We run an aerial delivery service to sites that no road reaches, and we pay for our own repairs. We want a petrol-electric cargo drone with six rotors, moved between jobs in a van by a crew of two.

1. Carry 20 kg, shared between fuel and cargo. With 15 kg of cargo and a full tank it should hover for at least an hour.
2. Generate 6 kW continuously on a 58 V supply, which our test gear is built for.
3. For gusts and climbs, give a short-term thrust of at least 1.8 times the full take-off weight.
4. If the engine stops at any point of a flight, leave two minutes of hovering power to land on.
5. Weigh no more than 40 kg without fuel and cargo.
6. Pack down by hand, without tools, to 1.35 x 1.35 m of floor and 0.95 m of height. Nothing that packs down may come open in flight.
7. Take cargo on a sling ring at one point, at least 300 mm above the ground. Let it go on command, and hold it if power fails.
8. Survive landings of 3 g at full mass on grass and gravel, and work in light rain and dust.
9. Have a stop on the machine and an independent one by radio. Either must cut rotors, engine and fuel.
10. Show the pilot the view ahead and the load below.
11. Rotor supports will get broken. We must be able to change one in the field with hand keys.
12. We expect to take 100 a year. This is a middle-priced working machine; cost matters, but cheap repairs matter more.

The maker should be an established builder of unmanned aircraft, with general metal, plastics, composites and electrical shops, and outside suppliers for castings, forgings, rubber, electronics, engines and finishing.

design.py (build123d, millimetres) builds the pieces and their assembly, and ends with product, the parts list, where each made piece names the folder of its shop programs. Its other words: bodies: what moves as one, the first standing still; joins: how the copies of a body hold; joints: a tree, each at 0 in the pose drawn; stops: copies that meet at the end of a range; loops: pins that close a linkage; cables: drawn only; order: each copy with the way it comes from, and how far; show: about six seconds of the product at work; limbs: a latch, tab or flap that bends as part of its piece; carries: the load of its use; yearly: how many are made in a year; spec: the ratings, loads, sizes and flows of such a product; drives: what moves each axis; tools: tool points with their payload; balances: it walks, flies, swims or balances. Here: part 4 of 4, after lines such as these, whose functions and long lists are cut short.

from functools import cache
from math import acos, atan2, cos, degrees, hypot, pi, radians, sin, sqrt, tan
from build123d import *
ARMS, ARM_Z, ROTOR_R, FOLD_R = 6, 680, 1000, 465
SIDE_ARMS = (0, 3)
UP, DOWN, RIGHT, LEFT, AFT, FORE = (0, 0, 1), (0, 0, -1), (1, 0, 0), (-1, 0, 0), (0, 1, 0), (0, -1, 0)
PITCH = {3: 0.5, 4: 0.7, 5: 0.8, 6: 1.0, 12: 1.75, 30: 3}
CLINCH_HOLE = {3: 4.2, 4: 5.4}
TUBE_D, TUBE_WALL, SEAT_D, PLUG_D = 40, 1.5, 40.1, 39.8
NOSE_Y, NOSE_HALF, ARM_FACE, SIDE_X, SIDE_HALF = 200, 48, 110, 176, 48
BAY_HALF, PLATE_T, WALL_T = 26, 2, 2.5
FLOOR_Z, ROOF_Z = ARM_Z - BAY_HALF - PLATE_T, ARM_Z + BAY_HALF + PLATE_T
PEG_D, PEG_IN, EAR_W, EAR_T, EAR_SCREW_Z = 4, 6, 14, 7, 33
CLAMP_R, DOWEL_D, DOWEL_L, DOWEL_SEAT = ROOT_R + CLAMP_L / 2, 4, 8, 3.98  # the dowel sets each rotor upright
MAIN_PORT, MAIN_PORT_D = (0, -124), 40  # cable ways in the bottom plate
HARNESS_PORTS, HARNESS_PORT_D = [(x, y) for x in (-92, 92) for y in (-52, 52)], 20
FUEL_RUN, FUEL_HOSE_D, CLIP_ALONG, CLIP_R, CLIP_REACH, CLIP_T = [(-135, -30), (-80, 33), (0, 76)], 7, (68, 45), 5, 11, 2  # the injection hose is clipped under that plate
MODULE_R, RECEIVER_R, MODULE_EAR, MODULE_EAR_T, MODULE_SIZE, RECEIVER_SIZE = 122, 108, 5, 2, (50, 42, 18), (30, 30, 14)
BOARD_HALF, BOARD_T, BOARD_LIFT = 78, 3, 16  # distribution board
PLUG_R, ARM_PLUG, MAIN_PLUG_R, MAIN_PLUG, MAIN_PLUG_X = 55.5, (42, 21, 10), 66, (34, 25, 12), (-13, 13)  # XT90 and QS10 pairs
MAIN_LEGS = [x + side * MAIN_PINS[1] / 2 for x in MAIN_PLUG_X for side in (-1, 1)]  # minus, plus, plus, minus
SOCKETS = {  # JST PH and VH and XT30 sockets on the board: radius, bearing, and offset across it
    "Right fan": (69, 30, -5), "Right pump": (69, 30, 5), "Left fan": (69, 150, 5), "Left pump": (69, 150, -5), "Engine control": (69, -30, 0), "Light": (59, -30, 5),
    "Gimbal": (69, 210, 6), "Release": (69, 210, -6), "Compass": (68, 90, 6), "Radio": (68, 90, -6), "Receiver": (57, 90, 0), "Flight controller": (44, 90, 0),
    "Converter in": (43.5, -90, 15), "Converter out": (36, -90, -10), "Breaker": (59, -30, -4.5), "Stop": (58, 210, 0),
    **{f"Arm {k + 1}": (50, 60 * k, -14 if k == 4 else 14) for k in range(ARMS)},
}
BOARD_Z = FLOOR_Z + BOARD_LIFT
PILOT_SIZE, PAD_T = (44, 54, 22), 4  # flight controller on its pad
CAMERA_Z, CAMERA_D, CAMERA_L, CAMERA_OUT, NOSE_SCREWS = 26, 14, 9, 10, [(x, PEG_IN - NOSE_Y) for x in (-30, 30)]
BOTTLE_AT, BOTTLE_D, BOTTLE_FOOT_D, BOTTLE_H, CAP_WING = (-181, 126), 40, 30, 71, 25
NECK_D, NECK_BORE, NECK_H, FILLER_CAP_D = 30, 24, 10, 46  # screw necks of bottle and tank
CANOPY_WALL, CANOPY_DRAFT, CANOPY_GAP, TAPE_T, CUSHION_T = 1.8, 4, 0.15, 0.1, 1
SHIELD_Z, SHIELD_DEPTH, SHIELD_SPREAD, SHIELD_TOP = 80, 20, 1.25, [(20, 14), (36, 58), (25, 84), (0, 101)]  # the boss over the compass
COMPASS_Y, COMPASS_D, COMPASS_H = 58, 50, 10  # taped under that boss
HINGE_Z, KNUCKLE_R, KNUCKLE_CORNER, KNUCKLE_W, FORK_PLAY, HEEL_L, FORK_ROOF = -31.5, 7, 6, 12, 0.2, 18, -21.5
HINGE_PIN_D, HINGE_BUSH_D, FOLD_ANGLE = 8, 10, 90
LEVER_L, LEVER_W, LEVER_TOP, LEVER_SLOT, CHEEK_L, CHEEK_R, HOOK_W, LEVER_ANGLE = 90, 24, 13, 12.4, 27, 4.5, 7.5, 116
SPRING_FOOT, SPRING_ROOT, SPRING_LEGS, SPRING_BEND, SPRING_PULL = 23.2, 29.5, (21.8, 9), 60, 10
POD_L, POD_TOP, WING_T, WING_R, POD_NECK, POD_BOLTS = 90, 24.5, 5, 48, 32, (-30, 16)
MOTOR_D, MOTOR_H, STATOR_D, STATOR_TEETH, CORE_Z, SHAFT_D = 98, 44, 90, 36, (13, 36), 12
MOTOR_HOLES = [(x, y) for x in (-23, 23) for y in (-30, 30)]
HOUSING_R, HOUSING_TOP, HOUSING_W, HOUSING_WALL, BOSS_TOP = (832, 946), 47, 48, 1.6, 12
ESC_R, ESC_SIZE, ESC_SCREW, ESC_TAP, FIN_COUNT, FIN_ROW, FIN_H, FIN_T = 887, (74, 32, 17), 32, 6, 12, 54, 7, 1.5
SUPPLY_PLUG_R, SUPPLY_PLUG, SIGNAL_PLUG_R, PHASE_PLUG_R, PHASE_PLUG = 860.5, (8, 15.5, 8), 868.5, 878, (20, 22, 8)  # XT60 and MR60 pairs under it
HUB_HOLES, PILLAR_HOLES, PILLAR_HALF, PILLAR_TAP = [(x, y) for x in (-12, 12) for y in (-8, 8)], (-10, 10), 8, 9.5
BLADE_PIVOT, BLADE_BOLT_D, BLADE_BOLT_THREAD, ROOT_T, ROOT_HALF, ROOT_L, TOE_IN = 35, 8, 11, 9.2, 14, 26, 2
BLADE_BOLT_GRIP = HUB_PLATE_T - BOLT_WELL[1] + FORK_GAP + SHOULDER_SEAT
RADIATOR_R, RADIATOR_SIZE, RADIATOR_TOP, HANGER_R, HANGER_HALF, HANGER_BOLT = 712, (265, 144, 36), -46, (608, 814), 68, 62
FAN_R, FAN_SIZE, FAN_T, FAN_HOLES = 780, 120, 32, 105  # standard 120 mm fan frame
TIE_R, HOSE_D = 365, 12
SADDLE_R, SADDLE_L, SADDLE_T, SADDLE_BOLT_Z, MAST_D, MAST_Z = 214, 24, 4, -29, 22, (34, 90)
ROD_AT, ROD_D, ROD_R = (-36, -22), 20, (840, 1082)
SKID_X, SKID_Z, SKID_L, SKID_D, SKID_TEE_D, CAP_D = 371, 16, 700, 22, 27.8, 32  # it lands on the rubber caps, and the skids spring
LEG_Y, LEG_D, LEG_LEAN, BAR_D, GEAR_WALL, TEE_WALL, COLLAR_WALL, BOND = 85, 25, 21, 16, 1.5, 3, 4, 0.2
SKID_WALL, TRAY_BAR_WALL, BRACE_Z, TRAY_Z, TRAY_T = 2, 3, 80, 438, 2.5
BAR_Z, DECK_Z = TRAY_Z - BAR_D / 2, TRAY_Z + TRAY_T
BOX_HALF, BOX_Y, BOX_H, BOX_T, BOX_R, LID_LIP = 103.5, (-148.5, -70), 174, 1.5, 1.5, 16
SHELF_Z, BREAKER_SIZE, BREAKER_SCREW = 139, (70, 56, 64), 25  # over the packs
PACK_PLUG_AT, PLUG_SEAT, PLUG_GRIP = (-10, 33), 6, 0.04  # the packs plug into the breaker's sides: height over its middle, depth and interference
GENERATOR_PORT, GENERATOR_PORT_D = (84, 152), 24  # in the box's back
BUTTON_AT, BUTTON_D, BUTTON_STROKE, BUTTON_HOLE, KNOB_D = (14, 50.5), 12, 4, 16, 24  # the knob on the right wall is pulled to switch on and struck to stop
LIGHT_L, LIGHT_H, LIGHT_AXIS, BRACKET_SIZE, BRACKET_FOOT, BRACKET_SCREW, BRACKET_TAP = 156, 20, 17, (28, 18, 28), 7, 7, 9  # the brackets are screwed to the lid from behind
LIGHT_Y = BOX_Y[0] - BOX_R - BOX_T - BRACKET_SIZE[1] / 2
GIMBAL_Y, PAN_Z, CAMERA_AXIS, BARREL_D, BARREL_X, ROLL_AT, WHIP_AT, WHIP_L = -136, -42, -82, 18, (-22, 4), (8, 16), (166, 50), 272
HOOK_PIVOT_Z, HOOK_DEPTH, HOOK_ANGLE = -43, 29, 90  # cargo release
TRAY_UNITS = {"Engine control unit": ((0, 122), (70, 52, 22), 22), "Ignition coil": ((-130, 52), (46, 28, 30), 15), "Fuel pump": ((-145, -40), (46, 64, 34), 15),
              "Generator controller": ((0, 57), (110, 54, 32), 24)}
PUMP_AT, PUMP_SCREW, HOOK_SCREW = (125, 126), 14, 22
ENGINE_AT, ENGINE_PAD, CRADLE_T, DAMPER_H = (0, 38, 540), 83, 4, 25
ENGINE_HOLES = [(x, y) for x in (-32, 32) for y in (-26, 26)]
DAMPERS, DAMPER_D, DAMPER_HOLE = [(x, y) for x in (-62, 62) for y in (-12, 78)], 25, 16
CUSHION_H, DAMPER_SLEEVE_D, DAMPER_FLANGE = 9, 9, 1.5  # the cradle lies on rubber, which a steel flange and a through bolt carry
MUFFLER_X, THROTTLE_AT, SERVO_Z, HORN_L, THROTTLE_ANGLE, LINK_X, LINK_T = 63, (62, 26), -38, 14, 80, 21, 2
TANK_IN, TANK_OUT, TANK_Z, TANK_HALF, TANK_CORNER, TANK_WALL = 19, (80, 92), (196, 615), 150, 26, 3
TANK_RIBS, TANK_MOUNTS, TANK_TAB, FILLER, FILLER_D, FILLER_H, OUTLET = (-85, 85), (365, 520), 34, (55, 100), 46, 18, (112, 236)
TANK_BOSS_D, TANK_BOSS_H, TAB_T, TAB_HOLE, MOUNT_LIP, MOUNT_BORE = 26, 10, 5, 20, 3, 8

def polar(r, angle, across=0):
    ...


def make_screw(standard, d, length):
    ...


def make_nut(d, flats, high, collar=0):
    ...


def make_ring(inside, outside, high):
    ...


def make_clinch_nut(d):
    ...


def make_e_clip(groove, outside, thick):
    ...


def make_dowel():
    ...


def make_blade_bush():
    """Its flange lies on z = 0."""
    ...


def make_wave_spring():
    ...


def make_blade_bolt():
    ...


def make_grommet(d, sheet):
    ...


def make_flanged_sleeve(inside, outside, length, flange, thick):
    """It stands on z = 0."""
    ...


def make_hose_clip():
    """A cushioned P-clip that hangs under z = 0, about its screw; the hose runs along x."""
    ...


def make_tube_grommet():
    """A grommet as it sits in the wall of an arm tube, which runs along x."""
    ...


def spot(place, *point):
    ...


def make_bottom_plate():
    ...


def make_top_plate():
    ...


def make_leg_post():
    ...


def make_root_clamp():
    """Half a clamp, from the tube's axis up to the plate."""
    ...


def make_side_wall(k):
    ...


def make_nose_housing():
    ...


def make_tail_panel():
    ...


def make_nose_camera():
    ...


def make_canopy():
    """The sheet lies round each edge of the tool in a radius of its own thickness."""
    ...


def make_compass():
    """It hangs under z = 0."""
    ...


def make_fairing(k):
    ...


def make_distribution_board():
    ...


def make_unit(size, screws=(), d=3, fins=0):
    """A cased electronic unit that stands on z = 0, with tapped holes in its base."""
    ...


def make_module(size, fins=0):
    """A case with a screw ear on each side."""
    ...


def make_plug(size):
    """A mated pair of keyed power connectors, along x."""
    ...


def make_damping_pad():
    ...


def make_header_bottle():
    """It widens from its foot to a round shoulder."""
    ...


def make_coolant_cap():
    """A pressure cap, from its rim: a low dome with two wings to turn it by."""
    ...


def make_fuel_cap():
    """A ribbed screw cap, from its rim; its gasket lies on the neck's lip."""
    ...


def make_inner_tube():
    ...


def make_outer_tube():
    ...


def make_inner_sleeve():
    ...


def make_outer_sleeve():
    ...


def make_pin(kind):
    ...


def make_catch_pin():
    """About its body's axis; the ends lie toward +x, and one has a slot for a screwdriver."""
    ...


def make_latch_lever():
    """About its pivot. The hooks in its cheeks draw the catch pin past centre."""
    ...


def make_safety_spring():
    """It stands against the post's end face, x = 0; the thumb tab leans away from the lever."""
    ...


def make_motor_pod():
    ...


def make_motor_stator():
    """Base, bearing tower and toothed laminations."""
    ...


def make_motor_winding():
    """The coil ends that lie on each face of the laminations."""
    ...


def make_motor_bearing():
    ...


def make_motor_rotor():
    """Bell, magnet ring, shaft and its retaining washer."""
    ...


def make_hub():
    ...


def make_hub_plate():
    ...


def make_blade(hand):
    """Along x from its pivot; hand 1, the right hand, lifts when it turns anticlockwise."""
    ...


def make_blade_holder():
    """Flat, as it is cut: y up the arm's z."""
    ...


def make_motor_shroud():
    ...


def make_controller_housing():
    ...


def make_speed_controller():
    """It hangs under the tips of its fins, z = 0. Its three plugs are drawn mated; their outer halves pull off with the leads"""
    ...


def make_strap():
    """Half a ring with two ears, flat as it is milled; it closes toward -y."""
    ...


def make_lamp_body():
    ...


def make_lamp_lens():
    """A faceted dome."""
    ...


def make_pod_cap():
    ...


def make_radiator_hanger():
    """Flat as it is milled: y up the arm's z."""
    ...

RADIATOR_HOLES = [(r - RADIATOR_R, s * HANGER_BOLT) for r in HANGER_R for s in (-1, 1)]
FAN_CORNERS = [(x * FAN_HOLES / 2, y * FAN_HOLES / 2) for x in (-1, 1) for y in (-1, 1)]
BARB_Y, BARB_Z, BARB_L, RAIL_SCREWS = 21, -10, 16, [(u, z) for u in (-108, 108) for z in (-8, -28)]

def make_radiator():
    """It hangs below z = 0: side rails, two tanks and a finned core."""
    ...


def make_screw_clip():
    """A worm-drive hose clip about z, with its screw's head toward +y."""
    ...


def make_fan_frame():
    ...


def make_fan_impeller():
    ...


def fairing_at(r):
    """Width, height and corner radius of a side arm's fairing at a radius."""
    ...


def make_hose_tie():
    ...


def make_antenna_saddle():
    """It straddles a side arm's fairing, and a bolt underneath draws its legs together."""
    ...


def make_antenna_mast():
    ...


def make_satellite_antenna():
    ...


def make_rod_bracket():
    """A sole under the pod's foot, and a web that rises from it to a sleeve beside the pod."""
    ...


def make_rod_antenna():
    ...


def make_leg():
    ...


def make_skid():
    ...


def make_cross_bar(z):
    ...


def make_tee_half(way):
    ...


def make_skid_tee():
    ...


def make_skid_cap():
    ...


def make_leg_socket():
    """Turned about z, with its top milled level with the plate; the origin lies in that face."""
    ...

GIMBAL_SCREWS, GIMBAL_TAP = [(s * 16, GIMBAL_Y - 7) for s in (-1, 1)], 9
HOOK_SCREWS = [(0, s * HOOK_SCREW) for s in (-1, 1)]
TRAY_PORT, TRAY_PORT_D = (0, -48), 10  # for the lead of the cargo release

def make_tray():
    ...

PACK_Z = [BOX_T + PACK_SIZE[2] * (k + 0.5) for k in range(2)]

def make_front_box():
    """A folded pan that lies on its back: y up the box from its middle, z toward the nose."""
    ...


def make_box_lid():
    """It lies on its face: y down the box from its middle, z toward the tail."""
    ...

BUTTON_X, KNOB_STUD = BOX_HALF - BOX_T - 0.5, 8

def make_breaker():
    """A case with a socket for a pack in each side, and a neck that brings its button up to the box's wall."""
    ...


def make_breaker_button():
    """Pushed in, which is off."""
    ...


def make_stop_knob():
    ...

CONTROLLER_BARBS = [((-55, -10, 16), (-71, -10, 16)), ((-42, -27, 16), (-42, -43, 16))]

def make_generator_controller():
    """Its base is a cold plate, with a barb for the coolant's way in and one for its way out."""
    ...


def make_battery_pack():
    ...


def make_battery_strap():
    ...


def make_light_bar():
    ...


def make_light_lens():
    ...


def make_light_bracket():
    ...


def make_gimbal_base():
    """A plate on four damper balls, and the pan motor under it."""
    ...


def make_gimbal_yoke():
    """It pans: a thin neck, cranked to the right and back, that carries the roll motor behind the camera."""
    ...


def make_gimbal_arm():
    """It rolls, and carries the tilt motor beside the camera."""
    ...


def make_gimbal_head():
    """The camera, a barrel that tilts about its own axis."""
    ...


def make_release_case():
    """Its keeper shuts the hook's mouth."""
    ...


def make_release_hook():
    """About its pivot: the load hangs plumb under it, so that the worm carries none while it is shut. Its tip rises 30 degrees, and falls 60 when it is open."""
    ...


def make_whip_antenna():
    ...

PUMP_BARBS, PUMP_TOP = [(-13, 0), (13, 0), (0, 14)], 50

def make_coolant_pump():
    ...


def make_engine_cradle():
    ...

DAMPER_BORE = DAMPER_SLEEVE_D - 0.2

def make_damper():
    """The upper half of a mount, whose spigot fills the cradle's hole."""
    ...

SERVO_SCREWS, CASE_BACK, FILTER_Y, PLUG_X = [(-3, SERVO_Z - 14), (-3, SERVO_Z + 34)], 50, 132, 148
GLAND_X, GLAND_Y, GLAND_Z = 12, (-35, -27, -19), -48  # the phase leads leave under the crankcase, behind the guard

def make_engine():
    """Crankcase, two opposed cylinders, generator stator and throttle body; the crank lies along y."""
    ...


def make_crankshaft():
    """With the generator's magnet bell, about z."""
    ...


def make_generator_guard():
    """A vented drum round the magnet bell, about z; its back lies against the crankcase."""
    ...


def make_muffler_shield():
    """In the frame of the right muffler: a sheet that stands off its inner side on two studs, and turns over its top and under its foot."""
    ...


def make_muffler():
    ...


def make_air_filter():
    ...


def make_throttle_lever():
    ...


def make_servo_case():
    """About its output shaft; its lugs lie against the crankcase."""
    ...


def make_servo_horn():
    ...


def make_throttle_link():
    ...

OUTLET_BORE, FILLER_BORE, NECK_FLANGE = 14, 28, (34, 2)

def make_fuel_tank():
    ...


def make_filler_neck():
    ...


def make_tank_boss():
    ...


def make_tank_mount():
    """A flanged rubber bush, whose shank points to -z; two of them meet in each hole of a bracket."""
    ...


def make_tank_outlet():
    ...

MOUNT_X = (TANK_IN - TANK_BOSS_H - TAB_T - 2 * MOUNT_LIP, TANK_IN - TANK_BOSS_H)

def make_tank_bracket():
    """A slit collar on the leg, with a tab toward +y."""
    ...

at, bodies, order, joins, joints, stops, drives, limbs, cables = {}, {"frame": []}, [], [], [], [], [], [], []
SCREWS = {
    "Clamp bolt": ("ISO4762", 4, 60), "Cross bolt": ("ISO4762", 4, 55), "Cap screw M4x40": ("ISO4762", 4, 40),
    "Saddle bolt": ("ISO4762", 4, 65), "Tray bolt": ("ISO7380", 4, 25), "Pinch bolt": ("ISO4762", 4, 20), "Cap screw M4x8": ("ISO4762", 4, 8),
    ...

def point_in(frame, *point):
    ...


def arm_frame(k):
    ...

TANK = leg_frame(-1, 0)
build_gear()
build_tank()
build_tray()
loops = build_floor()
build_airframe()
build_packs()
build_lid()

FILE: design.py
# ======== Cables and hoses
# Take-off mass is 56 kg at most: 36 dry, and 20 that cargo and fuel share. The full tank, 5 kg, leaves 15 for cargo; more cargo is flown with that much less fuel.
# A hover takes about 920 W at each shaft at 56 kg (2400 rpm, 3.7 N m), and 6.6 kW of the bus with all else. The generator's 6 kW carry 52.5 kg alone;
# above that the packs, 414 Wh, make up the rest until the fuel has burnt down. They also start the engine, give what climbs and gusts ask, and feed the landing if it stops:
# for 3.8 minutes when full, but only for about 1.4 after a long hover from 56 kg.
# Bus, 58 V: 114 A in that hover, 138 A on sagging packs, 362 A with all six speed controllers at their limit.
#   Generator > three phases > generator controller, in the left coolant loop > 16 mm2 pair > breaker, 150 A pole. Each pack > QS10, 180 A > breaker, 400 A pole.
#   Breaker > two 16 mm2 pairs > two QS10 > distribution board, 370 A. The breaker precharges the bus, and its current sensor reports to the flight controller.
# Rotors: board > XT90 > 6 mm2 pair and signal lead inside each arm > XT60 > speed controller, 60 A limit > MR60 > three phases > motor; its 12 V output > lamp.
# 12 V, 15 A: board's fuse > converter > four fuses > engine control unit; > coolant pumps, fans; > light bar, gimbal, cargo release; > radio link.
# Engine control unit > ignition coil > spark plugs; > injector and engine sensors; > throttle servo; > fuel pump; > start signal to the generator controller.
# 5 V, twice 1 A: two 100 V regulators, each on a fuse of its own, > the flight controller's two inputs; the second also > resetting fuse > compass, satellite receiver.
# Video: nose camera (with its supply) and gimbal > a lead each > radio link.
# Stop: the knob, or the stop receiver, which has its own channel and fuse, opens both poles. That cuts rotors, starter and all low rails, and so ignition and fuel pump.
# No current opens the breaker by itself: each pack has its fuse, and each speed controller its limit.
# Screw clips hold the hoses at the radiators. Each other hose end has an ear clip, and the leads that cross a fold or run in the open have a braided sleeve; neither is drawn

RED, DARK, BLUE, PALE = "red rubber", "black rubber", "#1c2cb4 rubber", "#c8c8c4 rubber"
SNAKE_R, SNAKE_PITCH, SNAKE_RISE = (140, 540), 43, 19.5


def lead(d, finish, *corners):
    """A cable along straight runs, bent round each corner; a corner is a point of the frame, or (body, point)."""
    corners = [c if isinstance(c[0], str) else ("frame", c) for c in corners]
    points = [Vector(*p) for _, p in corners]
    runs = [b - a for a, b in zip(points, points[1:])]
    wants = [0] + [3.6 * d * tan(radians(a.get_angle(b)) / 2) + 0.5 for a, b in zip(runs, runs[1:])] + [0]
    room = [min(1, 0.96 * run.length / (a + b + 1e-9)) for run, a, b in zip(runs, wants, wants[1:])]
    through = [(corners[0][0], points[0], runs[0])]
    for k in range(1, len(runs)):
        back = wants[k] * min(room[k - 1], room[k])
        bend = [(points[k] - runs[k - 1].normalized() * back, runs[k - 1]), (points[k] + runs[k].normalized() * back, runs[k])]
        through += [(corners[k][0], p, way) for p, way in (bend if back > 1 else [(points[k], runs[k - 1].normalized() + runs[k].normalized())])]
    through.append((corners[-1][0], points[-1], runs[-1]))
    cables.append({"d": d, "finish": finish, "through": [[body, [round(v, 2) for v in p], [round(v, 4) for v in way.normalized()]] for body, p, way in through]})


def socket(name, over=4):
    """A point over one of the board's sockets."""
    return (*polar(*SOCKETS[name]), BOARD_Z + BOARD_T + over)


def down_port(name, z):
    """From a socket on the board, through the nearest grommet, down to the height z."""
    sx, sy, top = socket(name)
    x, y = min(HARNESS_PORTS, key=lambda p: hypot(p[0] - sx, p[1] - sy))
    dx, dy = polar(0, SOCKETS[name][1], 0.7 * SOCKETS[name][2])
    return [(sx, sy, top), (x + dx, y + dy, top), (x + dx, y + dy, z)]


def from_roof(name, *start):
    """From a module on the top plate, through the hatch, down to its socket."""
    return [(*start, ROOF_Z + 8), (*socket(name)[:2], ROOF_Z + 8), socket(name)]


def wire_arm(k):
    frame, arm, under = arm_frame(k), f"arm {k + 1}", HOUSING_TOP - ESC_SIZE[2] - SUPPLY_PLUG[0]
    fixed, moving = (lambda *p: spot(frame, *p)), (lambda *p: (arm, spot(frame, *p)))

    def along_tubes(y, z):
        """It snakes in both tubes, which gives the slack that the fold takes up."""
        inner = [fixed(SNAKE_R[0] + SNAKE_PITCH * j, y, z + SNAKE_RISE * (j % 2)) for j in range(7)]
        outer = [moving(SNAKE_R[1] + SNAKE_PITCH * j, y, z + SNAKE_RISE * (j % 2)) for j in range(7)]
        return inner + outer

    for finish, y in ((RED, -3.6), (DARK, 3.6)):
        lead(5, finish, fixed(PLUG_R + ARM_PLUG[0], y, -6.5), *along_tubes(y, -6.5), moving(SUPPLY_PLUG_R, y, -6.5), moving(SUPPLY_PLUG_R, y, under))
    lead(3, PALE, socket(f"Arm {k + 1}"), fixed(96, SOCKETS[f"Arm {k + 1}"][2], -7), *along_tubes(0, -13), moving(SIGNAL_PLUG_R, 0, -13), moving(SIGNAL_PLUG_R, 0, under))
    plug, z = PHASE_PLUG_R + PHASE_PLUG[0], under + PHASE_PLUG[2] / 2
    for y in (-5, 0, 5):  # they bow sideways, which gives the slack to plug them in
        lead(4.5, DARK, moving(plug, 1.3 * y, z), moving(plug + 6, 1.3 * y, z), moving(plug + 21, 1.3 * y + 10, z), moving(plug + 39, y, z + 2), moving(ROTOR_R - 46.5, y, z + 2.2))
    if k not in SIDE_ARMS:
        lead(2, DARK, moving(SIGNAL_PLUG_R, 5, under), moving(SIGNAL_PLUG_R, 5, -8), moving(ROTOR_R + POD_L / 2 + 1, 5, -8))


def wire_side(side):
    """Hoses, fan, pump and antennas of one side; side 1 is the right."""
    arm = "arm 1" if side > 0 else "arm 4"
    here = lambda x, y, z: (side * x, y, z)
    outer = lambda x, y, z: (arm, here(x, y, z))
    (px, py), (_, ey, ez), barb_r, barb_z = PUMP_AT, ENGINE_AT, RADIATOR_R - RADIATOR_SIZE[0] / 2 - BARB_L, ARM_Z + RADIATOR_TOP + BARB_Z
    tie_z, pump_z, which = ARM_Z - fairing_at(TIE_R)[1] / 2 - HOSE_D / 2 - 1, DECK_Z + PUMP_TOP, "Right" if side > 0 else "Left"
    sag = 614 if side > 0 else 632

    def along_arm(y):
        return [here(236, y * 7, sag), here(TIE_R - 28, y * 6.2, tie_z), here(TIE_R + 18, y * 6.2, tie_z), here(425, y * BARB_Y, 642), outer(535, y * BARB_Y, barb_z), outer(barb_r, y * BARB_Y, barb_z)]

    lead(HOSE_D, BLUE, here(130, ey, ez + 45), here(156, ey, ez + 45), here(184, 10, sag - 2), *along_arm(1))
    to_pump = [here(px + 13, py, pump_z), here(px + 13, py, 560), here(108, 112, 610)]
    if side > 0:
        lead(HOSE_D, BLUE, *to_pump, here(106, -7, 610), here(180, -7, sag - 2), *along_arm(-1))
    else:  # on its way back from the radiator the coolant passes the generator controller
        (ix, iy, z), (ox, oy, _) = [spot(Pos(*TRAY_UNITS["Generator controller"][0], DECK_Z), *tip) for _, tip in CONTROLLER_BARBS]
        lead(HOSE_D, BLUE, (ix, iy, z), (ix - 22, iy, z), (ix - 30, 16, z + 2), (-164, 10, z + 2), (-168, -7, sag - 2), *along_arm(-1))
        lead(HOSE_D, BLUE, *to_pump, (-112, -26, 610), (-115, -26, z + 2), (ox, -26, z), (ox, oy, z))
    lead(HOSE_D, BLUE, here(px - 13, py, pump_z), here(px - 13, py, ez - 12), here(112, ey + 50, ez - 12))
    lead(3, DARK, *down_port(which + " fan", 638), here(150, 22, 642), here(200, 18, 637), here(240, 16, 637), here(TIE_R - 25, 15, 654), here(TIE_R + 8, 15, 654), here(425, 31, 646),
         outer(535, 32, 626), outer(566, 32, 590), outer(FAN_R - FAN_SIZE / 2, 22, 590))
    lead(3, DARK, *down_port(which + " pump", 590), here(128, 90, 594), here(134, 98, 470), here(132, 107, 452))
    radio = ROOF_Z + 10
    lead(2.5, DARK, here(21, MODULE_R - 14, radio), here(60, MODULE_R - 22, radio), here(96, 54.5, radio), here(96, 54.5, 626), here(146, 54, 604), here(WHIP_AT[0], WHIP_AT[1] + 4, 510), here(*WHIP_AT, 480),
         here(*WHIP_AT, TRAY_Z + 9))
    hole, face = ARM_Z + EAR_SCREW_Z, RECEIVER_R + side * RECEIVER_SIZE[0] / 2
    lead(2.5, DARK, here(SADDLE_R, 0, ARM_Z + MAST_Z[1] - 12), here(SADDLE_R, 0, hole), here(150 if side > 0 else 70, 0, hole), (*polar(face + side * 22, -30, -8 if side < 0 else 8), hole + 4),
         (*polar(face, -30, -8 if side < 0 else 8), hole + 4))
    (cx, cy), (_, _, high), _ = TRAY_UNITS["Ignition coil"]
    plug, coil = here(PLUG_X - 6, ey, ez - 9.5), (cx + 12 * side, cy - 8, DECK_Z + high)
    across = [(coil[0], coil[1], 486), (-60, ey + 6, 486), (40, ey + 6, 486), (plug[0], ey, 492)] if side > 0 else []
    lead(5, DARK, coil, *across, plug)


def wire_power():
    """From generator and packs, through the breaker, to the board."""
    (_, my), top, (_, ey, ez), shelf = MAIN_PORT, BOARD_Z + BOARD_T, ENGINE_AT, DECK_Z + SHELF_Z
    (_, gy), (long, wide, _), _ = TRAY_UNITS["Generator controller"]
    side, lid, level = BREAKER_SIZE[0] / 2, shelf + BREAKER_SIZE[1] / 2, top + MAIN_PLUG[2] / 2
    for k, y in enumerate(GLAND_Y):
        turn, entry = 98 - 7 * k, gy + 20 - 8 * k
        lead(6, DARK, (GLAND_X, ey + y, ez + GLAND_Z), (turn, ey + y, ez + GLAND_Z), (turn, entry, DECK_Z + 16), (long / 2, entry, DECK_Z + 16))
    for finish, s in ((RED, 1), (DARK, -1)):
        (px, pz), low = GENERATOR_PORT, DECK_Z + 16
        z = DECK_Z + pz + 4.2 * s
        lead(7.5, finish, (40 + 5 * s, gy - wide / 2, low), (40 + 5 * s, 6 + 2 * s, low), (px, -36 + 5 * s, low), (px, -36 + 5 * s, z), (px, BOX_Y[1] - 26, z), (side, BOX_Y[1] - 26, z))
        y, z, plug = BOX_Y[1] - BOX_T - PACK_PLUG_AT[1] + 5 * s, shelf + PACK_PLUG_AT[0], side - PLUG_SEAT + MAIN_PLUG[0]
        for way, tab in ((1, PACK_Z[0] + 22), (-1, PACK_Z[1] - 14)):
            lead(7, finish, (way * 91, y, DECK_Z + tab), (way * 91, y, z), (way * plug, y, z))
        lead(3, finish, *[(x + 2 * s, y, z) for x, y, z in from_roof("Converter in", 4, MODULE_SIZE[0] / 2 - MODULE_R)])
    for k, (finish, x) in enumerate(zip((DARK, RED, RED, DARK), MAIN_LEGS)):
        row = 7.8 * (k - 1.5)
        lead(7.5, finish, (row, my, lid), (row, my, FLOOR_Z - 5), (x, my - 1, level), (x, -MAIN_PLUG_R - MAIN_PLUG[0], level))
    lead(4, DARK, *from_roof("Converter out", -10, MODULE_SIZE[0] / 2 - MODULE_R))
    lead(4, DARK, (0, my - 9, lid), (0, my - 9, top + 18), (24, -70, top + 18), socket("Breaker", 18), socket("Breaker"))


def wire_body():
    top, (_, ey, ez), radio, inboard = BOARD_Z + BOARD_T, ENGINE_AT, MODULE_R - MODULE_SIZE[0] / 2, RECEIVER_R - RECEIVER_SIZE[0] / 2
    injector, ceiling = ez + THROTTLE_AT[1] + 42, ROOF_Z - 8
    lead(3, DARK, (0, CAMERA_L - NOSE_Y - CAMERA_OUT, ceiling), (0, -165, ceiling), (6, -135, ceiling), (6, -40, ceiling), (16, 50, ceiling), (16, 76, ROOF_Z + 8), (16, radio, ROOF_Z + 8))
    lead(3, DARK, (0, COMPASS_Y, ARM_Z + SHIELD_Z - COMPASS_H), (0, COMPASS_Y, ROOF_Z + 20), (-50, 50, ROOF_Z + 16), (-36, 8, ROOF_Z + 12), socket("Compass", 32), socket("Compass"))
    lead(4, DARK, *from_roof("Radio", 6, radio))
    lead(3, DARK, *from_roof("Receiver", *polar(inboard, -30, 6)))
    lead(3, DARK, *from_roof("Stop", *polar(inboard, 210)))
    lead(4, PALE, (0, PILOT_SIZE[1] / 2, top + 20), socket("Flight controller", 20), socket("Flight controller"))
    (_, uy), (long, wide, high), _ = TRAY_UNITS["Engine control unit"]
    (cx, cy), (fx, fy), low = TRAY_UNITS["Ignition coil"][0], TRAY_UNITS["Fuel pump"][0], DECK_Z + 5
    light_port, (wx, wy) = (60, LIGHT_Y), HARNESS_PORTS[0]
    lead(5, DARK, *down_port("Engine control", 625), (104, -50, 580), (104, -50, low), (104, 92, low), (80, uy - 10, low), (long / 2, uy - 10, low))
    lead(3, DARK, *down_port("Light", 630), (112, -62, 600), (112, -66, 490), (123, -126, 456), (123, -126, 426), (*light_port, 426), (*light_port, DECK_Z + BRACKET_FOOT + LIGHT_AXIS - LIGHT_H / 2))
    lead(3, DARK, *down_port("Gimbal", 500), (-52, -48, 470), (-52, -48, 415), (-36, -96, 418), (-10, GIMBAL_Y + 14, 428))
    lead(3, PALE, (-15, GIMBAL_Y + 14, 423), (-42, -98, 412), (-57, -53, 410), (-57, -53, 462), (wx - 4, wy - 3, 490), (wx - 4, wy - 3, ceiling), (-26, 10, ceiling), (-16, 52, ceiling),
         (-16, 78, ROOF_Z + 8), (-16, radio, ROOF_Z + 8))
    lead(3, DARK, *down_port("Release", 490), (*TRAY_PORT, 466), (*TRAY_PORT, 420), (0, -32, 420))
    lead(4, DARK, (-long / 2, uy - 12, low), (-88, uy - 12, low), (cx + 14, cy + 32, low), (cx + 14, cy + 14, low))
    lead(3, DARK, (-long / 2, uy - 20, low), (-78, uy - 20, low), (-98, 76, low), (-98, fy - 16, low), (fx + 23, fy - 16, low))
    lead(3, DARK, (12, ey + 62, DECK_Z + high), (12, ey + 62, ez + SERVO_Z - 10))
    lead(4, DARK, (-26, uy - 8, DECK_Z + high), (-28, uy - 8, injector - 6), (-7, ey + 76, injector - 6))
    lead(3, DARK, (0, uy - wide / 2, low), (0, TRAY_UNITS["Generator controller"][0][1] + 27, low))
    outlet = lambda x, y, z: spot(TANK, x, y, z)
    lead(FUEL_HOSE_D, PALE, outlet(TANK_IN - 11, OUTLET[0], OUTLET[1] + 18), outlet(TANK_IN - 11, OUTLET[0], 290), outlet(5, 138, 340), outlet(5, 138, 590), (-128, -140, 540), (-140, -146, DECK_Z + 18),
         (fx, fy - 32, DECK_Z + 18))
    clipped = FLOOR_Z - CLIP_R - 0.1
    lead(FUEL_HOSE_D, PALE, (*FUEL_RUN[0], DECK_Z + 34), *[(x, y, clipped) for x, y in FUEL_RUN], (0, ey + 76, clipped), (0, ey + 76, injector))
    (bx, by), (px, py), fill = BOTTLE_AT, PUMP_AT, DECK_Z + PUMP_TOP
    fork = (bx, by, FLOOR_Z - 20), (bx, by, 608)  # the bottle's hose forks, one branch to each pump
    lead(HOSE_D, BLUE, *fork, (-px - 8, py + 26, 575), (-px, py + 14, 525), (-px, py + 14, fill))
    lead(HOSE_D, BLUE, *fork, (-151, 163, 568), (-90, 196, 618), (90, 196, 618), (px + 4, py + 24, 575), (px, py + 14, 525), (px, py + 14, fill))
    rod_y, rod_z = ROD_AT[0], ARM_Z + ROD_AT[1]
    lead(2.5, DARK, (21, MODULE_R - 6, ROOF_Z + 14), (62, MODULE_R - 14, ROOF_Z + 14), (90, 57.5, ROOF_Z + 16), (90, 57.5, 634), (112, 68, 634), (150, 30, 645), (200, 22, 637), (240, 20, 637), (TIE_R - 25, 16.3, 660), (TIE_R + 8, 16.3, 660),
         (425, 31, 651), ("arm 1", (525, 31, 647)), ("arm 1", (590, 24, 647)), ("arm 1", (640, 24, 647)), ("arm 1", (780, -28, 649)), ("arm 1", (822, -28, 649)),
         ("arm 1", (ROD_R[0], rod_y + 2, rod_z - 3)))


for number in range(ARMS):
    wire_arm(number)
for hand_side in (-1, 1):
    wire_side(hand_side)
wire_power()
wire_body()


# ======== Pieces

ALU, ALU_HARD, ALU_SHEET, STAINLESS = "aluminium 6061-T6", "aluminium 7075-T6", "aluminium 5052-H32", "stainless steel 304"
ANODISED, CARBON, BLACK = "#1b1b1d anodised aluminium", "#202022 paint", "#1a1a1c plastic"
MOTOR = "brushless outrunner motor 9023, 100 rpm/V, 58 V 3500 W, with two 6001 bearings"
GENSET = "generator set: water-cooled two-stroke twin petrol motor 124 mL with injection, shielded mufflers and a guarded starter-generator of 58 V 6000 W"
LAMP, FAN, SERVO = "navigation lamp LED 12 V 3 W", "fan 120 x 32 with brushless motor, 12 V 6 W", "aluminium-cased servo 12 V, 0.8 N m"
BREAKER = "two-pole latching main switch 60 V, 400 A and 150 A, push-pull, with precharge, current sensor and remote trip"
FILLER_UNIT, BOTTLE = "spin-weld filler neck with vented screw cap and FKM gasket", "coolant header bottle 70 mL with screw cap and gasket"
GIMBAL, RELEASE, LIGHT = "three-axis camera gimbal with pan, roll and tilt motors, 12 V 5 W", "cargo release for 25 kg, 9 N m at the hook, from a 12 V 24 W gear motor and a self-locking single-start 40:1 worm, with position sensor", "LED light bar 12 V 18 W"


def made(name, material, finish, folder=None, **more):
    return {name: {"folder": folder or name.lower().replace(" ", "_").replace("-", "_"), "material": material, "finish": finish, **more}}


def bought(name, what, grams=None, finish=None, material=None, threads=None, **more):
    given = {"grams": grams, "finish": finish, "material": material, "threads": threads, **more}
    return {name: {"bought": what, **{key: value for key, value in given.items() if value}}}


def thread(d, start, way, depth, male=False):
    return {"male": male, "d": d, "pitch": PITCH[d], "from": list(start), "to": list(Vector(start) + Vector(way) * depth)}


def base_threads(xs, d):
    return [thread(d, (x, 0, 0), UP, 8) for x in xs]


MODULE_UNITS = {"Converter": ("DC-DC converter 36-75 V to 12 V 15 A", 90), "Radio link": ("radio link for control and two cameras, 12 V 6 W", 70),
                "Satellite receiver": ("dual-antenna GNSS receiver 5 V 1.5 W", 22), "Stop receiver": ("flight termination receiver 12-75 V 1 W, with its antenna and a trip output", 20)}
# Carbon tubes, which their supplier cuts to length and drills: diameter, wall and grams
CARBON_TUBES = {"Inner tube": (TUBE_D, TUBE_WALL, 98), "Outer tube": (TUBE_D, TUBE_WALL, 157), "Leg": (LEG_D, GEAR_WALL, 112), "Skid": (SKID_D, SKID_WALL, 136),
                "Brace": (BAR_D, GEAR_WALL, 70), "Tray bar": (BAR_D, TRAY_BAR_WALL, 74), "Antenna mast": (MAST_D, GEAR_WALL, 8)}
UNITS = {
    "Engine control unit": ("engine control unit 12 V 10 W", 110), "Ignition coil": ("twin ignition coil 12 V 20 W", 130),
    "Fuel pump": ("self-priming fuel pump 12 V 15 W with filter and regulator", 140),
    "Generator controller": ("liquid-cooled generator rectifier and starter controller 58 V 120 A, with over-voltage limit", 450),
}
UNIT_SHAPES = {name: (size, (-dx, dx), 4) for name, (_, size, dx) in TRAY_UNITS.items()}

pieces = {}
for entry in [
    *[made(name, ALU, ANODISED) for name in ("Tray", "Bottom plate", "Top plate")],
    *[made(name, ALU, ANODISED) for name in ("Root clamp", "Inner sleeve", "Outer sleeve", "Motor pod", "Strap", "Radiator hanger", "Leg socket", "Engine cradle")],
    *[made(name, ALU_HARD, ANODISED) for name in ("Latch lever", "Hub", "Hub plate")],
    *[made(name, ALU_SHEET, "#16171c paint") for name in ("Front box", "Box lid")],
    *[made(name, "alloy steel 42CrMo4", "nickel") for name in ("Hinge pin", "Lever pin")],
    made("Catch pin", "stainless steel 420", "stainless steel"),
    made("Throttle link", STAINLESS, "stainless steel"),
    *[made(name, "PA12", BLACK) for name in ("Side wall A", "Side wall B", "Nose housing", "Tail panel", "Pod cap", "Antenna saddle", "Rod bracket", "Tank bracket")],
    *[made(name, "PA6-GF30", BLACK) for name in ("Motor shroud", "Controller housing", "Tee half A", "Tee half B", "Skid tee")],
    *[made(name, ALU, "aluminium") for name in ("Light bracket", "Leg post")],
    made("Safety spring", "stainless spring steel 301", "stainless steel", flexible=True),
    made("Canopy", "ASA", "#56585b plastic"),
    *[made(name, "ASA", "#2a2a2c plastic") for name in ("Root fairing", "Side fairing")],
    made("Fuel tank", "HDPE", "#dedcd4 plastic"),
    made("Blade holder", "foam", "#202022 foam"),
    made("Damping pad", "foam", "#303030 foam"),
    made("Distribution board", "FR4", "green"),
    *[bought(name, f"{kind} {'' if kind == 'TAPPING' else 'M'}{d}x{length}", finish="stainless steel" if name in ("Cross bolt", "Hub screw") else "blackened steel") for name, (kind, d, length) in SCREWS.items()],
    *[bought(name, what) for name, what in {
        "Locknut M4": "ISO10511 M4", "Locknut M6": "ISO7040 M6", "Thin nut M6": "ISO4035 M6", "Thin nut M12": "ISO4035 M12", "Clinch nut M3": "CLINCH M3", "Clinch nut M4": "CLINCH M4",
        "Standoff": f"STANDOFF M3x{BOARD_LIFT}", "Clamp dowel": f"ISO2338 {DOWEL_D}x{DOWEL_L}", "Hinge clip": "DIN6799 6", "Lever clip": "DIN6799 4", "Link clip": "DIN6799 3.2"}.items()],
    *[bought(name, what, grams, BLACK, threads=base_threads(*UNIT_SHAPES[name][1:3])) for name, (what, grams) in UNITS.items()],
    *[bought(name, what, grams, BLACK) for name, (what, grams) in MODULE_UNITS.items()],
    *[bought(name, f"roll-wrapped carbon-fibre tube {d} x {wall}, ground, cut to length as the {name.lower()}", grams, CARBON) for name, (d, wall, grams) in CARBON_TUBES.items()],
    *[bought(f"Blade {side}-hand", f"carbon-fibre folding blade for a 37 inch propeller, {side}-hand, one of a balanced pair", 95, "#55575a paint") for side in ("left", "right")],
    bought("Breaker", BREAKER, 520, BLACK, threads=base_threads((-BREAKER_SCREW, BREAKER_SCREW), 4)),
    bought("Breaker button", BREAKER, 5, BLACK, threads=[thread(6, (BUTTON_X, *BUTTON_AT), LEFT, KNOB_STUD + 2)]),
    bought("Stop knob", "mushroom knob 24 mm with M6 stud", 6, "#c0281e plastic", "PA6", [thread(6, (0, 0, 0), DOWN, KNOB_STUD, True)]),
    bought("Blade bolt", "shoulder screw ISO 7379 8x20 M6", 14, "blackened steel", "alloy steel 42CrMo4", [thread(6, (0, 0, -BLADE_BOLT_GRIP), DOWN, BLADE_BOLT_THREAD, True)]),
    bought("Hinge bush", "steel-backed wrapped plain bush 8 x 10 x 12, 250 MPa", 3, "bronze", "steel DC01"),
    bought("Wave spring", "wave washer 8.4 x 14 x 0.3, free height 1.5, 80 N at 0.8", 0.3, "stainless steel", "stainless spring steel 301", flexible=True),
    bought("Blade bush", "flanged polymer bush 8 x 10 x 5.5", 0.5, "#45474a plastic", "PA6-GF30"),
    bought("Motor stator", MOTOR, 430, ANODISED, threads=[thread(4, (x, y, 0), UP, 6) for x, y in MOTOR_HOLES]),
    bought("Motor rotor", MOTOR, 290, "#26272a anodised aluminium", threads=[thread(4, (x, y, MOTOR_H), DOWN, 7) for x, y in HUB_HOLES]),
    bought("Motor winding", MOTOR, 45, "copper"),
    bought("Motor bearing", MOTOR, 21, "steel"),
    bought("Speed controller", "potted speed controller 58 V 80 A, limited to 60 A from the bus, with XT60, MR60 and signal plugs and a 12 V lamp output", 110, ANODISED,
           threads=[thread(3, (s * ESC_SCREW, 0, -HOUSING_WALL), DOWN, ESC_TAP) for s in (-1, 1)]),
    bought("Lamp body", LAMP, 18, "chrome", "PC"),
    bought("Lamp lens", LAMP, 8, "clear", "PC"),
    bought("Engine", GENSET, 4500, "#2c2c2e paint", threads=[thread(6, (x, y, ENGINE_PAD), DOWN, 12) for x, y in ENGINE_HOLES] + [thread(3, (x, CASE_BACK, z), FORE, 7) for x, z in SERVO_SCREWS]),
    bought("Crankshaft", GENSET, 1450, "blackened steel"),
    bought("Muffler", GENSET, 250, "#7a6648 paint", STAINLESS),
    bought("Muffler shield", GENSET, 50, "blackened steel", STAINLESS),
    bought("Generator guard", GENSET, 120, ANODISED, ALU_SHEET),
    bought("Air filter", "foam air filter with 34 mm rubber neck and band clamp", 45, "#d8203c plastic", "rubber NBR"),
    bought("Throttle lever", GENSET, 12, "stainless steel"),
    bought("Throttle servo", SERVO, 58, ANODISED, ALU),
    bought("Servo horn", SERVO, 5, "aluminium"),
    bought("Damper", "upper half of a two-part silicone engine mount 25 mm", 12, "black rubber", "silicone"),
    bought("Damper cushion", "lower half of a two-part silicone engine mount 25 mm", 5, "black rubber", "silicone"),
    bought("Damper sleeve", "flanged spacer sleeve 6.4 x 9 x 38 for an engine mount", 14, "zinc steel", "mild steel S235"),
    bought("Radiator", "brazed aluminium radiator 265 x 144 x 36, filled", 560, "#1c1d20 paint",
           threads=[thread(4, (x, y, 0), DOWN, 8) for x, y in RADIATOR_HOLES] + [thread(4, (FAN_R - RADIATOR_R + x, y, -RADIATOR_SIZE[2]), UP, 9) for x, y in FAN_CORNERS]),
    bought("Screw clip", "worm-drive hose clip 12-20 mm with 7 mm hexagon head", 10, "stainless steel", STAINLESS),
    bought("Fan frame", FAN, 105, BLACK),
    bought("Fan impeller", FAN, 45, BLACK),
    bought("Coolant pump", "coolant pump 12 V 18 W", 130, BLACK, threads=base_threads((-PUMP_SCREW, PUMP_SCREW), 4)),
    bought("Header bottle", BOTTLE, 25, "#dedcd0 plastic", "HDPE", [thread(12, (0, 0, 0), DOWN, 9, True), thread(NECK_D, (0, 0, BOTTLE_H), UP, NECK_H, True)]),
    bought("Coolant cap", BOTTLE, 22, "aluminium", ALU, [thread(NECK_D, (0, 0, 0), UP, NECK_H)]),
    bought("Filler neck", FILLER_UNIT, 5, "#dedcd4 plastic", "HDPE", [thread(NECK_D, (0, 0, NECK_FLANGE[1]), UP, NECK_H, True)]),
    bought("Fuel cap", FILLER_UNIT, 14, "#dedcd4 plastic", "HDPE", [thread(NECK_D, (0, 0, 0), UP, NECK_H)]),
    bought("Tank boss", "spin-weld boss with blind M5 insert", 7, "#dedcd4 plastic", "HDPE", [thread(5, (0, 0, TANK_BOSS_H), DOWN, TANK_BOSS_H - 1)]),
    bought("Tank mount", "flanged rubber mounting bush 8 x 20 x 26", 2.5, "black rubber", "rubber NBR"),
    bought("Tank sleeve", "flanged spacer sleeve 5.3 x 8 x 11", 6, "zinc steel", "mild steel S235"),
    bought("Hose clip", "rubber-lined P-clip 7 mm", 3, "stainless steel", STAINLESS),
    bought("Tank outlet", "spin-weld elbow with barb for 4 mm fuel line", 3, "#dedcd4 plastic", "HDPE"),
    bought("Battery pack", "hard-cased lithium battery 14S 51.8 V 4 Ah 60 C, with fuse, protection, balancer and thermistor", 1200, "#2a3550 plastic"),
    bought("Battery strap", "hook-and-loop strap 25 mm", 10, "black fabric", "fabric"),
    bought("Arm plug", "XT90 connector pair, board mounting", 15, "yellow plastic", "brass C360"),
    bought("Main plug", "QS10 connector pair 180 A, board mounting", 36, "yellow plastic", "brass C360"),
    bought("Pack plug", "QS10 anti-spark plug 180 A", 22, "yellow plastic", "brass C360"),
    bought("Hose tie", "releasable cable tie 7 mm", 3, "white plastic", "PA6", flexible=True),
    bought("Flight controller", "flight controller 5 V 3 W with two supply inputs, three inertial units and barometer", 75, "aluminium"),
    bought("Compass", "compass module 5 V", 30, "#3c3e44 plastic", "ABS"),
    bought("Nose camera", "micro camera 19 mm, 12 V", 12, BLACK, "ABS"),
    bought("Satellite antenna", "GNSS helix antenna", 25, BLACK, "ABS"),
    bought("Rod antenna", "glass-fibre rod antenna 20 x 242", 60, BLACK, "ABS"),
    bought("Whip antenna", "whip antenna with bulkhead stud", 22, BLACK, threads=[thread(6, (0, 0, 0), UP, 9, True)]),
    bought("Gimbal base", GIMBAL, 65, BLACK, threads=[thread(3, (x, y - GIMBAL_Y, 0), DOWN, GIMBAL_TAP) for x, y in GIMBAL_SCREWS]),
    bought("Gimbal yoke", GIMBAL, 16, BLACK),
    bought("Gimbal arm", GIMBAL, 12, BLACK),
    bought("Gimbal head", GIMBAL, 24, BLACK),
    bought("Release case", RELEASE, 270, ANODISED, ALU, [thread(4, (x, y, 0), DOWN, 9) for x, y in HOOK_SCREWS]),
    bought("Release hook", RELEASE, 50, "stainless steel", STAINLESS),
    bought("Light bar", LIGHT, 90, ANODISED, threads=[thread(4, (s * LIGHT_L / 2, 0, 0), (-s, 0, 0), 14) for s in (-1, 1)]),
    bought("Light lens", LIGHT, 5, "#d8cc78 plastic"),
    bought("Skid cap", "rubber tube cap 22 mm", 10, "black rubber", "rubber NBR"),
    bought("Canopy washer", "rubber washer 3 x 7 x 1", 0.1, "black rubber", "rubber NBR"),
    bought("Tube grommet", "rubber grommet for a 22 mm hole in 1.5 mm", 1, "black rubber", "rubber NBR"),
    bought("Grommet", "rubber grommet for a 20 mm hole", 1, "black rubber", "rubber NBR"),
    bought("Tray grommet", "rubber grommet for a 10 mm hole", 1, "black rubber", "rubber NBR"),
    bought("Floor grommet", "rubber grommet for a 40 mm hole in 2 mm", 2, "black rubber", "rubber NBR"),
    bought("Main grommet", "rubber grommet for a 40 mm hole in 1.5 mm", 2, "black rubber", "rubber NBR"),
    bought("Generator grommet", "rubber grommet for a 24 mm hole in 1.5 mm", 1, "black rubber", "rubber NBR"),
]:
    pieces |= entry

NUMBERS = range(1, ARMS + 1)
BLADES = [f"blade {n}{letter}" for n in NUMBERS for letter in "ab"]
RUNNING = {**{f"rotor {n}": 1080 for n in NUMBERS}, **{f"fan {k + 1}": 1440 for k in SIDE_ARMS}, "crank": 2160}

product = {
    "name": "Hybrid fuel-electric cargo hexacopter",
    "yearly": 100,
    "pieces": pieces,
    "bodies": bodies,
    "joins": joins,
    "joints": joints,
    "stops": stops,
    "loops": loops,
    "limbs": limbs,
    "drives": drives,
    "tools": [{"on": "Release hook-1", "at": [0, 0, TRAY_Z + HOOK_PIVOT_Z - HOOK_DEPTH], "payload_kg": 20}],
    "balances": True,
    "cables": cables,
    "order": order,
    "carries": [{"on": ["Release hook-1"], "newtons": 200}],
    "spec": {"grams": 36000, "volts": 58, "watts": 6000, "loads": [{"on": f"Hub-{n}", "newtons": 200, "way": list(UP)} for n in NUMBERS],
             "flows": [{"of": "petrol", "in": point_in(TANK, *FILLER, TANK_Z[1]), "out": point_in(TANK, TANK_IN - 11, OUTLET[0], OUTLET[1] + 16), "bore": 2.5}]},
    "show": [
        {"move": {j["name"]: j["range"][1] for j in joints if j.get("loose")}, "seconds": 0.6},
        {"move": {**{name: 90 + TOE_IN for name in BLADES}, "breaker": BUTTON_STROKE}, "seconds": 1},
        {"move": {**RUNNING, "throttle servo": 60, "camera pan": 80, "camera roll": 20, "camera tilt": 80, "release": HOOK_ANGLE}, "seconds": 2.5, "steady": True},
        {"move": {**{name: 0 for name in BLADES}, **{f"safety {n}": SPRING_PULL for n in NUMBERS}, "throttle servo": 0, "breaker": 0}, "seconds": 0.8},
        {"move": {f"latch {n}": LEVER_ANGLE for n in NUMBERS}, "seconds": 0.5},
        {"move": {**{f"fold {n}": FOLD_ANGLE for n in NUMBERS}, **{f"safety {n}": 0 for n in NUMBERS}}, "seconds": 1.2},
    ],
}


def copies(name, piece):
    return [place * piece for place in at[name]]


if __name__ == "__main__":
    assembly = Compound(children=[
        *copies("Tray", make_tray()),  # Tray
        *copies("Bottom plate", make_bottom_plate()),  # Bottom plate
        *copies("Top plate", make_top_plate()),  # Top plate
        *copies("Inner tube", make_inner_tube()),  # Inner tube
        *copies("Outer tube", make_outer_tube()),  # Outer tube
        *copies("Leg", make_leg()),  # Leg
        *copies("Skid", make_skid()),  # Skid
        *copies("Brace", make_cross_bar(BRACE_Z)),  # Brace
        *copies("Tray bar", make_cross_bar(BAR_Z)),  # Tray bar
        *copies("Antenna mast", make_antenna_mast()),  # Antenna mast
        *copies("Root clamp", make_root_clamp()),  # Root clamp
        *copies("Inner sleeve", make_inner_sleeve()),  # Inner sleeve
        *copies("Outer sleeve", make_outer_sleeve()),  # Outer sleeve
        *copies("Motor pod", make_motor_pod()),  # Motor pod
        *copies("Strap", make_strap()),  # Strap
        *copies("Radiator hanger", make_radiator_hanger()),  # Radiator hanger
        *copies("Leg socket", make_leg_socket()),  # Leg socket
        *copies("Engine cradle", make_engine_cradle()),  # Engine cradle
        *copies("Latch lever", make_latch_lever()),  # Latch lever
        *copies("Hub", make_hub()),  # Hub
        *copies("Hub plate", make_hub_plate()),  # Hub plate
        *copies("Front box", make_front_box()),  # Front box
        *copies("Box lid", make_box_lid()),  # Box lid
        *copies("Hinge pin", make_pin("hinge")),  # Hinge pin
        *copies("Lever pin", make_pin("lever")),  # Lever pin
        *copies("Catch pin", make_catch_pin()),  # Catch pin
        *copies("Throttle link", make_throttle_link()),  # Throttle link
        *copies("Side wall A", make_side_wall(0)),  # Side wall A
        *copies("Side wall B", make_side_wall(2)),  # Side wall B
        *copies("Nose housing", make_nose_housing()),  # Nose housing
        *copies("Tail panel", make_tail_panel()),  # Tail panel
        *copies("Pod cap", make_pod_cap()),  # Pod cap
        *copies("Antenna saddle", make_antenna_saddle()),  # Antenna saddle
        *copies("Rod bracket", make_rod_bracket()),  # Rod bracket
        *copies("Tank bracket", make_tank_bracket()),  # Tank bracket
        *copies("Motor shroud", make_motor_shroud()),  # Motor shroud
        *copies("Controller housing", make_controller_housing()),  # Controller housing
        *copies("Tee half A", make_tee_half(1)),  # Tee half A
        *copies("Tee half B", make_tee_half(-1)),  # Tee half B
        *copies("Skid tee", make_skid_tee()),  # Skid tee
        *copies("Blade left-hand", make_blade(-1)),  # Blade left-hand
        *copies("Blade right-hand", make_blade(1)),  # Blade right-hand
        *copies("Light bracket", make_light_bracket()),  # Light bracket
        *copies("Leg post", make_leg_post()),  # Leg post
        *copies("Safety spring", make_safety_spring()),  # Safety spring
        *copies("Canopy", make_canopy()),  # Canopy
        *copies("Root fairing", make_fairing(1)),  # Root fairing
        *copies("Side fairing", make_fairing(0)),  # Side fairing
        *copies("Fuel tank", make_fuel_tank()),  # Fuel tank
        *copies("Blade holder", make_blade_holder()),  # Blade holder
        *copies("Damping pad", make_damping_pad()),  # Damping pad
        *copies("Distribution board", make_distribution_board()),  # Distribution board
        *copies("Clamp bolt", make_screw(*SCREWS["Clamp bolt"])),  # Clamp bolt
        *copies("Cross bolt", make_screw(*SCREWS["Cross bolt"])),  # Cross bolt
        *copies("Cap screw M4x40", make_screw(*SCREWS["Cap screw M4x40"])),  # Cap screw M4x40
        *copies("Saddle bolt", make_screw(*SCREWS["Saddle bolt"])),  # Saddle bolt
        *copies("Tray bolt", make_screw(*SCREWS["Tray bolt"])),  # Tray bolt
        *copies("Pinch bolt", make_screw(*SCREWS["Pinch bolt"])),  # Pinch bolt
        *copies("Cap screw M4x8", make_screw(*SCREWS["Cap screw M4x8"])),  # Cap screw M4x8
        *copies("Cap screw M4x10", make_screw(*SCREWS["Cap screw M4x10"])),  # Cap screw M4x10
        *copies("Cap screw M4x12", make_screw(*SCREWS["Cap screw M4x12"])),  # Cap screw M4x12
        *copies("Hub screw", make_screw(*SCREWS["Hub screw"])),  # Hub screw
        *copies("Button screw M4x8", make_screw(*SCREWS["Button screw M4x8"])),  # Button screw M4x8
        *copies("Button screw M3x6", make_screw(*SCREWS["Button screw M3x6"])),  # Button screw M3x6
        *copies("Cap screw M3x8", make_screw(*SCREWS["Cap screw M3x8"])),  # Cap screw M3x8
        *copies("Cap screw M3x12", make_screw(*SCREWS["Cap screw M3x12"])),  # Cap screw M3x12
        *copies("Tank screw", make_screw(*SCREWS["Tank screw"])),  # Tank screw
        *copies("Engine screw", make_screw(*SCREWS["Engine screw"])),  # Engine screw
        *copies("Damper bolt", make_screw(*SCREWS["Damper bolt"])),  # Damper bolt
        *copies("Cover screw", make_screw(*SCREWS["Cover screw"])),  # Cover screw
        *copies("Housing screw", make_screw(*SCREWS["Housing screw"])),  # Housing screw
        *copies("Locknut M4", make_nut(4, 7, 3.2, 1.8)),  # Locknut M4
        *copies("Locknut M6", make_nut(6, 10, 5.2, 1.8)),  # Locknut M6
        *copies("Thin nut M6", make_nut(6, 10, 3)),  # Thin nut M6
        *copies("Thin nut M12", make_nut(12, 18, 6)),  # Thin nut M12
        *copies("Clinch nut M3", make_clinch_nut(3)),  # Clinch nut M3
        *copies("Clinch nut M4", make_clinch_nut(4)),  # Clinch nut M4
        *copies("Standoff", make_ring(3, CLINCH_HOLE[3], BOARD_LIFT)),  # Standoff
        *copies("Clamp dowel", make_dowel()),  # Clamp dowel
        *copies("Hinge clip", make_e_clip(6, 12, 0.7)),  # Hinge clip
        *copies("Lever clip", make_e_clip(4, 9, 0.7)),  # Lever clip
        *copies("Link clip", make_e_clip(3.2, 7, 0.6)),  # Link clip
        *copies("Engine control unit", make_unit(*UNIT_SHAPES["Engine control unit"], fins=5)),  # Engine control unit
        *copies("Ignition coil", make_unit(*UNIT_SHAPES["Ignition coil"])),  # Ignition coil
        *copies("Fuel pump", make_unit(*UNIT_SHAPES["Fuel pump"])),  # Fuel pump
        *copies("Generator controller", make_generator_controller()),  # Generator controller
        *copies("Breaker", make_breaker()),  # Breaker
        *copies("Converter", make_module(MODULE_SIZE, 6)),  # Converter
        *copies("Radio link", make_module(MODULE_SIZE, 6)),  # Radio link
        *copies("Satellite receiver", make_module(RECEIVER_SIZE)),  # Satellite receiver
        *copies("Stop receiver", make_module(RECEIVER_SIZE)),  # Stop receiver
        *copies("Breaker button", make_breaker_button()),  # Breaker button
        *copies("Stop knob", make_stop_knob()),  # Stop knob
        *copies("Blade bolt", make_blade_bolt()),  # Blade bolt
        *copies("Hinge bush", make_ring(HINGE_PIN_D + 0.02, HINGE_BUSH_D + 0.04, KNUCKLE_W)),  # Hinge bush
        *copies("Wave spring", make_wave_spring()),  # Wave spring
        *copies("Blade bush", make_blade_bush()),  # Blade bush
        *copies("Motor stator", make_motor_stator()),  # Motor stator
        *copies("Motor rotor", make_motor_rotor()),  # Motor rotor
        *copies("Motor winding", make_motor_winding()),  # Motor winding
        *copies("Motor bearing", make_motor_bearing()),  # Motor bearing
        *copies("Speed controller", make_speed_controller()),  # Speed controller
        *copies("Lamp body", make_lamp_body()),  # Lamp body
        *copies("Lamp lens", make_lamp_lens()),  # Lamp lens
        *copies("Engine", make_engine()),  # Engine
        *copies("Crankshaft", make_crankshaft()),  # Crankshaft
        *copies("Muffler", make_muffler()),  # Muffler
        *copies("Muffler shield", make_muffler_shield()),  # Muffler shield
        *copies("Generator guard", make_generator_guard()),  # Generator guard
        *copies("Air filter", make_air_filter()),  # Air filter
        *copies("Throttle lever", make_throttle_lever()),  # Throttle lever
        *copies("Throttle servo", make_servo_case()),  # Throttle servo
        *copies("Servo horn", make_servo_horn()),  # Servo horn
        *copies("Damper", make_damper()),  # Damper
        *copies("Damper cushion", make_ring(DAMPER_BORE, DAMPER_D, CUSHION_H)),  # Damper cushion
        *copies("Damper sleeve", make_flanged_sleeve(6.4, DAMPER_SLEEVE_D, CUSHION_H + CRADLE_T + DAMPER_H, DAMPER_D, DAMPER_FLANGE)),  # Damper sleeve
        *copies("Radiator", make_radiator()),  # Radiator
        *copies("Screw clip", make_screw_clip()),  # Screw clip
        *copies("Fan frame", make_fan_frame()),  # Fan frame
        *copies("Fan impeller", make_fan_impeller()),  # Fan impeller
        *copies("Coolant pump", make_coolant_pump()),  # Coolant pump
        *copies("Header bottle", make_header_bottle()),  # Header bottle
        *copies("Coolant cap", make_coolant_cap()),  # Coolant cap
        *copies("Filler neck", make_filler_neck()),  # Filler neck
        *copies("Fuel cap", make_fuel_cap()),  # Fuel cap
        *copies("Tank boss", make_tank_boss()),  # Tank boss
        *copies("Tank mount", make_tank_mount()),  # Tank mount
        *copies("Tank sleeve", make_flanged_sleeve(5.3, MOUNT_BORE, MOUNT_X[1] - MOUNT_X[0], TAB_HOLE + 4, 1)),  # Tank sleeve
        *copies("Hose clip", make_hose_clip()),  # Hose clip
        *copies("Tank outlet", make_tank_outlet()),  # Tank outlet
        *copies("Battery pack", make_battery_pack()),  # Battery pack
        *copies("Battery strap", make_battery_strap()),  # Battery strap
        *copies("Arm plug", make_plug(ARM_PLUG)),  # Arm plug
        *copies("Main plug", make_plug(MAIN_PLUG)),  # Main plug
        *copies("Pack plug", make_plug(MAIN_PLUG)),  # Pack plug
        *copies("Hose tie", make_hose_tie()),  # Hose tie
        *copies("Flight controller", make_unit(PILOT_SIZE)),  # Flight controller
        *copies("Compass", make_compass()),  # Compass
        *copies("Nose camera", make_nose_camera()),  # Nose camera
        *copies("Satellite antenna", make_satellite_antenna()),  # Satellite antenna
        *copies("Rod antenna", make_rod_antenna()),  # Rod antenna
        *copies("Whip antenna", make_whip_antenna()),  # Whip antenna
        *copies("Gimbal base", make_gimbal_base()),  # Gimbal base
        *copies("Gimbal yoke", make_gimbal_yoke()),  # Gimbal yoke
        *copies("Gimbal arm", make_gimbal_arm()),  # Gimbal arm
        *copies("Gimbal head", make_gimbal_head()),  # Gimbal head
        *copies("Release case", make_release_case()),  # Release case
        *copies("Release hook", make_release_hook()),  # Release hook
        *copies("Light bar", make_light_bar()),  # Light bar
        *copies("Light lens", make_light_lens()),  # Light lens
        *copies("Skid cap", make_skid_cap()),  # Skid cap
        *copies("Canopy washer", make_ring(3, 7, CUSHION_T)),  # Canopy washer
        *copies("Tube grommet", make_tube_grommet()),  # Tube grommet
        *copies("Grommet", make_grommet(HARNESS_PORT_D, PLATE_T)),  # Grommet
        *copies("Tray grommet", make_grommet(TRAY_PORT_D, TRAY_T)),  # Tray grommet
        *copies("Floor grommet", make_grommet(MAIN_PORT_D, PLATE_T)),  # Floor grommet
        *copies("Main grommet", make_grommet(MAIN_PORT_D, BOX_T)),  # Main grommet
        *copies("Generator grommet", make_grommet(GENERATOR_PORT_D, BOX_T)),  # Generator grommet
    ])
